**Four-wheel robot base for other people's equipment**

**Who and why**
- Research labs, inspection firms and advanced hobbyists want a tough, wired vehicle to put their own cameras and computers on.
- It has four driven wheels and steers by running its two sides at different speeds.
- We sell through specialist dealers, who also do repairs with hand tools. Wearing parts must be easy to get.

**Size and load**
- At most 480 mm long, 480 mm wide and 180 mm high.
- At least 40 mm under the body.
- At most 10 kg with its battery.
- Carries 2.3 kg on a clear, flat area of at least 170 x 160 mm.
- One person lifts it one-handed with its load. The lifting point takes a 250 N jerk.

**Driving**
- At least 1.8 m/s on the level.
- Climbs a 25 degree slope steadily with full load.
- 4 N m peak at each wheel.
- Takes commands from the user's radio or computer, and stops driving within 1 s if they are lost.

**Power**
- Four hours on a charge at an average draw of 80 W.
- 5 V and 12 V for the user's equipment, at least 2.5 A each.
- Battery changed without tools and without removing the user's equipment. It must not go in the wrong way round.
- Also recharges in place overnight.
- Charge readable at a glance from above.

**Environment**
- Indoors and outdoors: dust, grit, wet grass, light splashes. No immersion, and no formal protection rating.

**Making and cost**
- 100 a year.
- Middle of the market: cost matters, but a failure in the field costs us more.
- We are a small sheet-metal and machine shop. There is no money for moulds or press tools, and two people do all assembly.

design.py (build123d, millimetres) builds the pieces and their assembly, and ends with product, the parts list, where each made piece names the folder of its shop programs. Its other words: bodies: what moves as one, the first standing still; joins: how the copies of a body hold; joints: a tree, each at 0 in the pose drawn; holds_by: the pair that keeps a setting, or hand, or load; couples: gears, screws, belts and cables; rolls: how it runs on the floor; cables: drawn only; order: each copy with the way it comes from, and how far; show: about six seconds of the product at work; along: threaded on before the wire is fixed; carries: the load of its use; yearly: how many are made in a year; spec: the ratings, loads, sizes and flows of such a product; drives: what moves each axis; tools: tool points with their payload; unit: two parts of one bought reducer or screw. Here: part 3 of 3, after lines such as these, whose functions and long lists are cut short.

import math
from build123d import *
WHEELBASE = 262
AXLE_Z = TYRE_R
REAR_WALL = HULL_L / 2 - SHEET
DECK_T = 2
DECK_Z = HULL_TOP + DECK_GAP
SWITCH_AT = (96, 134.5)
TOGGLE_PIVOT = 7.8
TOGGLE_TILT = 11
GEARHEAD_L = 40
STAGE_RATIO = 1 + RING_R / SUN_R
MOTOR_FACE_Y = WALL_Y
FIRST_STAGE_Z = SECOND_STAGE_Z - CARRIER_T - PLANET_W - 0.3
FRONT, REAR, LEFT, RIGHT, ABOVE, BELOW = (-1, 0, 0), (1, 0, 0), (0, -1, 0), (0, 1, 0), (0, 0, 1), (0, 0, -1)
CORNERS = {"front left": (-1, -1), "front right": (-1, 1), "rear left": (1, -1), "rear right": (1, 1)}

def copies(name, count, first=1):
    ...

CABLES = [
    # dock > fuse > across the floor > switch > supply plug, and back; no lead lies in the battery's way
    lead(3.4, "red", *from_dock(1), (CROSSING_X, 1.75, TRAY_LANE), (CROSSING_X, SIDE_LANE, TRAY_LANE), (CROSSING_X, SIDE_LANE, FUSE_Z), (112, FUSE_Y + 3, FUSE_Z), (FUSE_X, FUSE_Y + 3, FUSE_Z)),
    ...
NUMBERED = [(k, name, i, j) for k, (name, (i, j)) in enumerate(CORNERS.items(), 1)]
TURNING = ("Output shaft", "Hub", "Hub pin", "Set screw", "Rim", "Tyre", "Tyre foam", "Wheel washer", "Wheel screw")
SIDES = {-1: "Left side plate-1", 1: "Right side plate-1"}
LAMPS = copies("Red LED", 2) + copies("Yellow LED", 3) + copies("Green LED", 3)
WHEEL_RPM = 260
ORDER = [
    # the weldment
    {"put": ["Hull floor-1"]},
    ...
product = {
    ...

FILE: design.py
    "bodies": {
        "hull": ["Hull floor-1"],
        **{f"{name} wheel": [f"{piece}-{k}" for piece in TURNING] for k, name, _, _ in NUMBERED},
        **{f"{name} carrier": [f"First carrier-{k}"] for k, name, _, _ in NUMBERED},
        **{f"{name} rotor": [f"Motor rotor-{k}"] + [f"Encoder magnet-{k}"] * (i < 0) for k, name, i, _ in NUMBERED},
        "switch lever": ["Switch lever-1"],
    },
    "joins": [
        # TIG butt seams, dressed flush
        ["Hull top-1", "Hull floor-1", "weld"],
        *[[side, sheet, "weld"] for side in SIDES.values() for sheet in ("Hull top-1", "Hull floor-1")],
        # clinch nuts hold by the sheet that flows into their groove, and spring pins by their spring; both are drawn as fitted
        *[[nut, "Hull top-1", "press"] for nut in copies("Deck nut", 8) + copies("Handle nut", 2)],
        *[[nut, "Hull floor-1", "press"] for nut in copies("Door nut", 2)],
        *[[part, "Battery tray-1", "press"] for part in copies("Tray nut", 2) + copies("Dock stud", 2)],
        *[[part, "Electronics plate-1", "press"] for part in copies("Plate stud", 4) + copies("Board post", 4)],
        *[[f"Shaft seal-{k}", f"Motor ring-{k}", "press"] for k, _, _, _ in NUMBERED],
        *[[f"Hub pin-{k}", f"{piece}-{k}", "press"] for k, _, _, _ in NUMBERED for piece in ("Hub", "Output shaft")],
        ["Socket cap-1", "Charge socket-1", "press"],
        ["Socket cap-2", "Control socket-1", "press"],
        # the plugs hold by their sprung contacts and are pulled by hand
        *[[f"{name} plug-{k}", f"{name} socket-{k}", "press"] for name, k in (("Supply", 1), ("Motor", 1), ("Motor", 2))],
        ["Signal plug-1", "Signal socket-1", "snap"],
        *[[lamp, "Gauge board-1", "solder"] for lamp in LAMPS],
        # structural adhesive holds the bars while the deck is off; its screws clamp them to the sheet
        *[[bar, "Hull top-1", "glue"] for bar in copies("Deck bar", 2)],
        # self-adhesive foam
        *[[foam, "Deck-1", "glue"] for foam in ("Deck gasket-1", "Battery pad-3", "Battery pad-4")],
        *[[foam, "Battery door-1", "glue"] for foam in ("Door gasket-1", "Battery pad-1", "Battery pad-2")],
        ["Stop pad-1", "Battery tray-1", "glue"],
        # Thermal tape holds the driver until the four wall screws clamp sink, plate and bare wall together, with thermal paste behind the plate
        ["Driver heat sink-1", "Electronics plate-1", "glue"],
        # the gap pad is tacky on one side
        ["Gap pad-1", "Electronics plate-1", "glue"],
        # the pack's maker bonds the strap's band round it
        ["Pull strap-1", "Battery-1", "glue"],
        # retaining compound
        *[[f"Encoder magnet-{k}", f"Motor rotor-{k}", "glue"] for k in (1, 2)],
        # adhesive pads
        *[[f"Encoder-{k}", f"Motor can-{k}", "glue"] for k in (1, 2)],
        *[[clip, on, "glue"] for clip, on in zip(copies("Cable clip", 11), ["Hull floor-1"] * 6 + [SIDES[1]] * 3 + ["Battery tray-1"] * 2)],
        *[[half, "Hull floor-1", "glue"] for half in ("Supply socket-1", "Motor plug-1", "Motor socket-2", "Signal socket-1")],
        ["Charge fuse-1", SIDES[-1], "glue"],
        ["Gauge socket-1", "Deck-1", "glue"],
    ],
    "joints": [
        *[{"name": f"{name} {part}", "type": "hinge", "on": "hull", "moves": f"{name} {part}", "at": [i * WHEELBASE / 2, j * y, AXLE_Z], "axis": [0, -1, 0]}
          for _, name, i, j in NUMBERED for part, y in (("wheel", MOTOR_FACE_Y), ("carrier", MOTOR_FACE_Y + FIRST_STAGE_Z), ("rotor", MOTOR_FACE_Y - GEARHEAD_L))],
        {"name": "power switch", "type": "hinge", "on": "hull", "moves": "switch lever", "at": [REAR_WALL + TOGGLE_PIVOT, *SWITCH_AT], "axis": [0, 0, 1],
         "range": [0, 2 * TOGGLE_TILT], "holds_by": ["Switch lever-1", "Power switch-1"]},
    ],
    "couples": [
        *[{"follows": f"{name} carrier", "drive": f"{name} wheel", "ratio": STAGE_RATIO, "between": [f"First carrier-{k}", f"Output shaft-{k}"], "unit": True} for k, name, _, _ in NUMBERED],
        *[{"follows": f"{name} rotor", "drive": f"{name} carrier", "ratio": STAGE_RATIO, "between": [f"Motor rotor-{k}", f"First carrier-{k}"], "unit": True} for k, name, _, _ in NUMBERED],
    ],
    # The two wheels of a side share a channel of the driver and cannot be run apart
    "drives": [{"joint": f"{name} wheel", "by": [f"Motor can-{k}", f"Motor rotor-{k}"], "rated": 1.5, "peak": 4, "speed": 6 * WHEEL_RPM, "brake": False} for k, name, _, _ in NUMBERED],
    "rolls": {"along": list(FRONT), "wheels": [[f"{name} wheel", f"Tyre-{k}"] for k, name, _, _ in NUMBERED]},
    "tools": [{"on": "Deck-1", "at": [0, 0, DECK_Z + DECK_T], "payload_kg": 2.3}],
    "carries": [{"on": ["Deck-1"], "newtons": 23}],
    "cables": CABLES,
    "order": ORDER,
    "show": [
        {"move": {"power switch": 2 * TOGGLE_TILT}, "seconds": 0.5},
        {"light": True, "seconds": 0.5},
        {"move": {"roll": 500}, "seconds": 2},
        {"move": {"roll": -200}, "seconds": 2},
        {"move": {"roll": 0}, "seconds": 1},
    ],
    "spec": {
        "size": [419, 440, None], "grams": 7700, "volts": 25.6, "watts": 80, "run_hours": 4,
        "loads": [{"on": "Handle-1", "newtons": 250, "way": list(FRONT)}, *[{"joint": f"{name} wheel", "newton_metres": 4} for name in CORNERS]],
    },
}
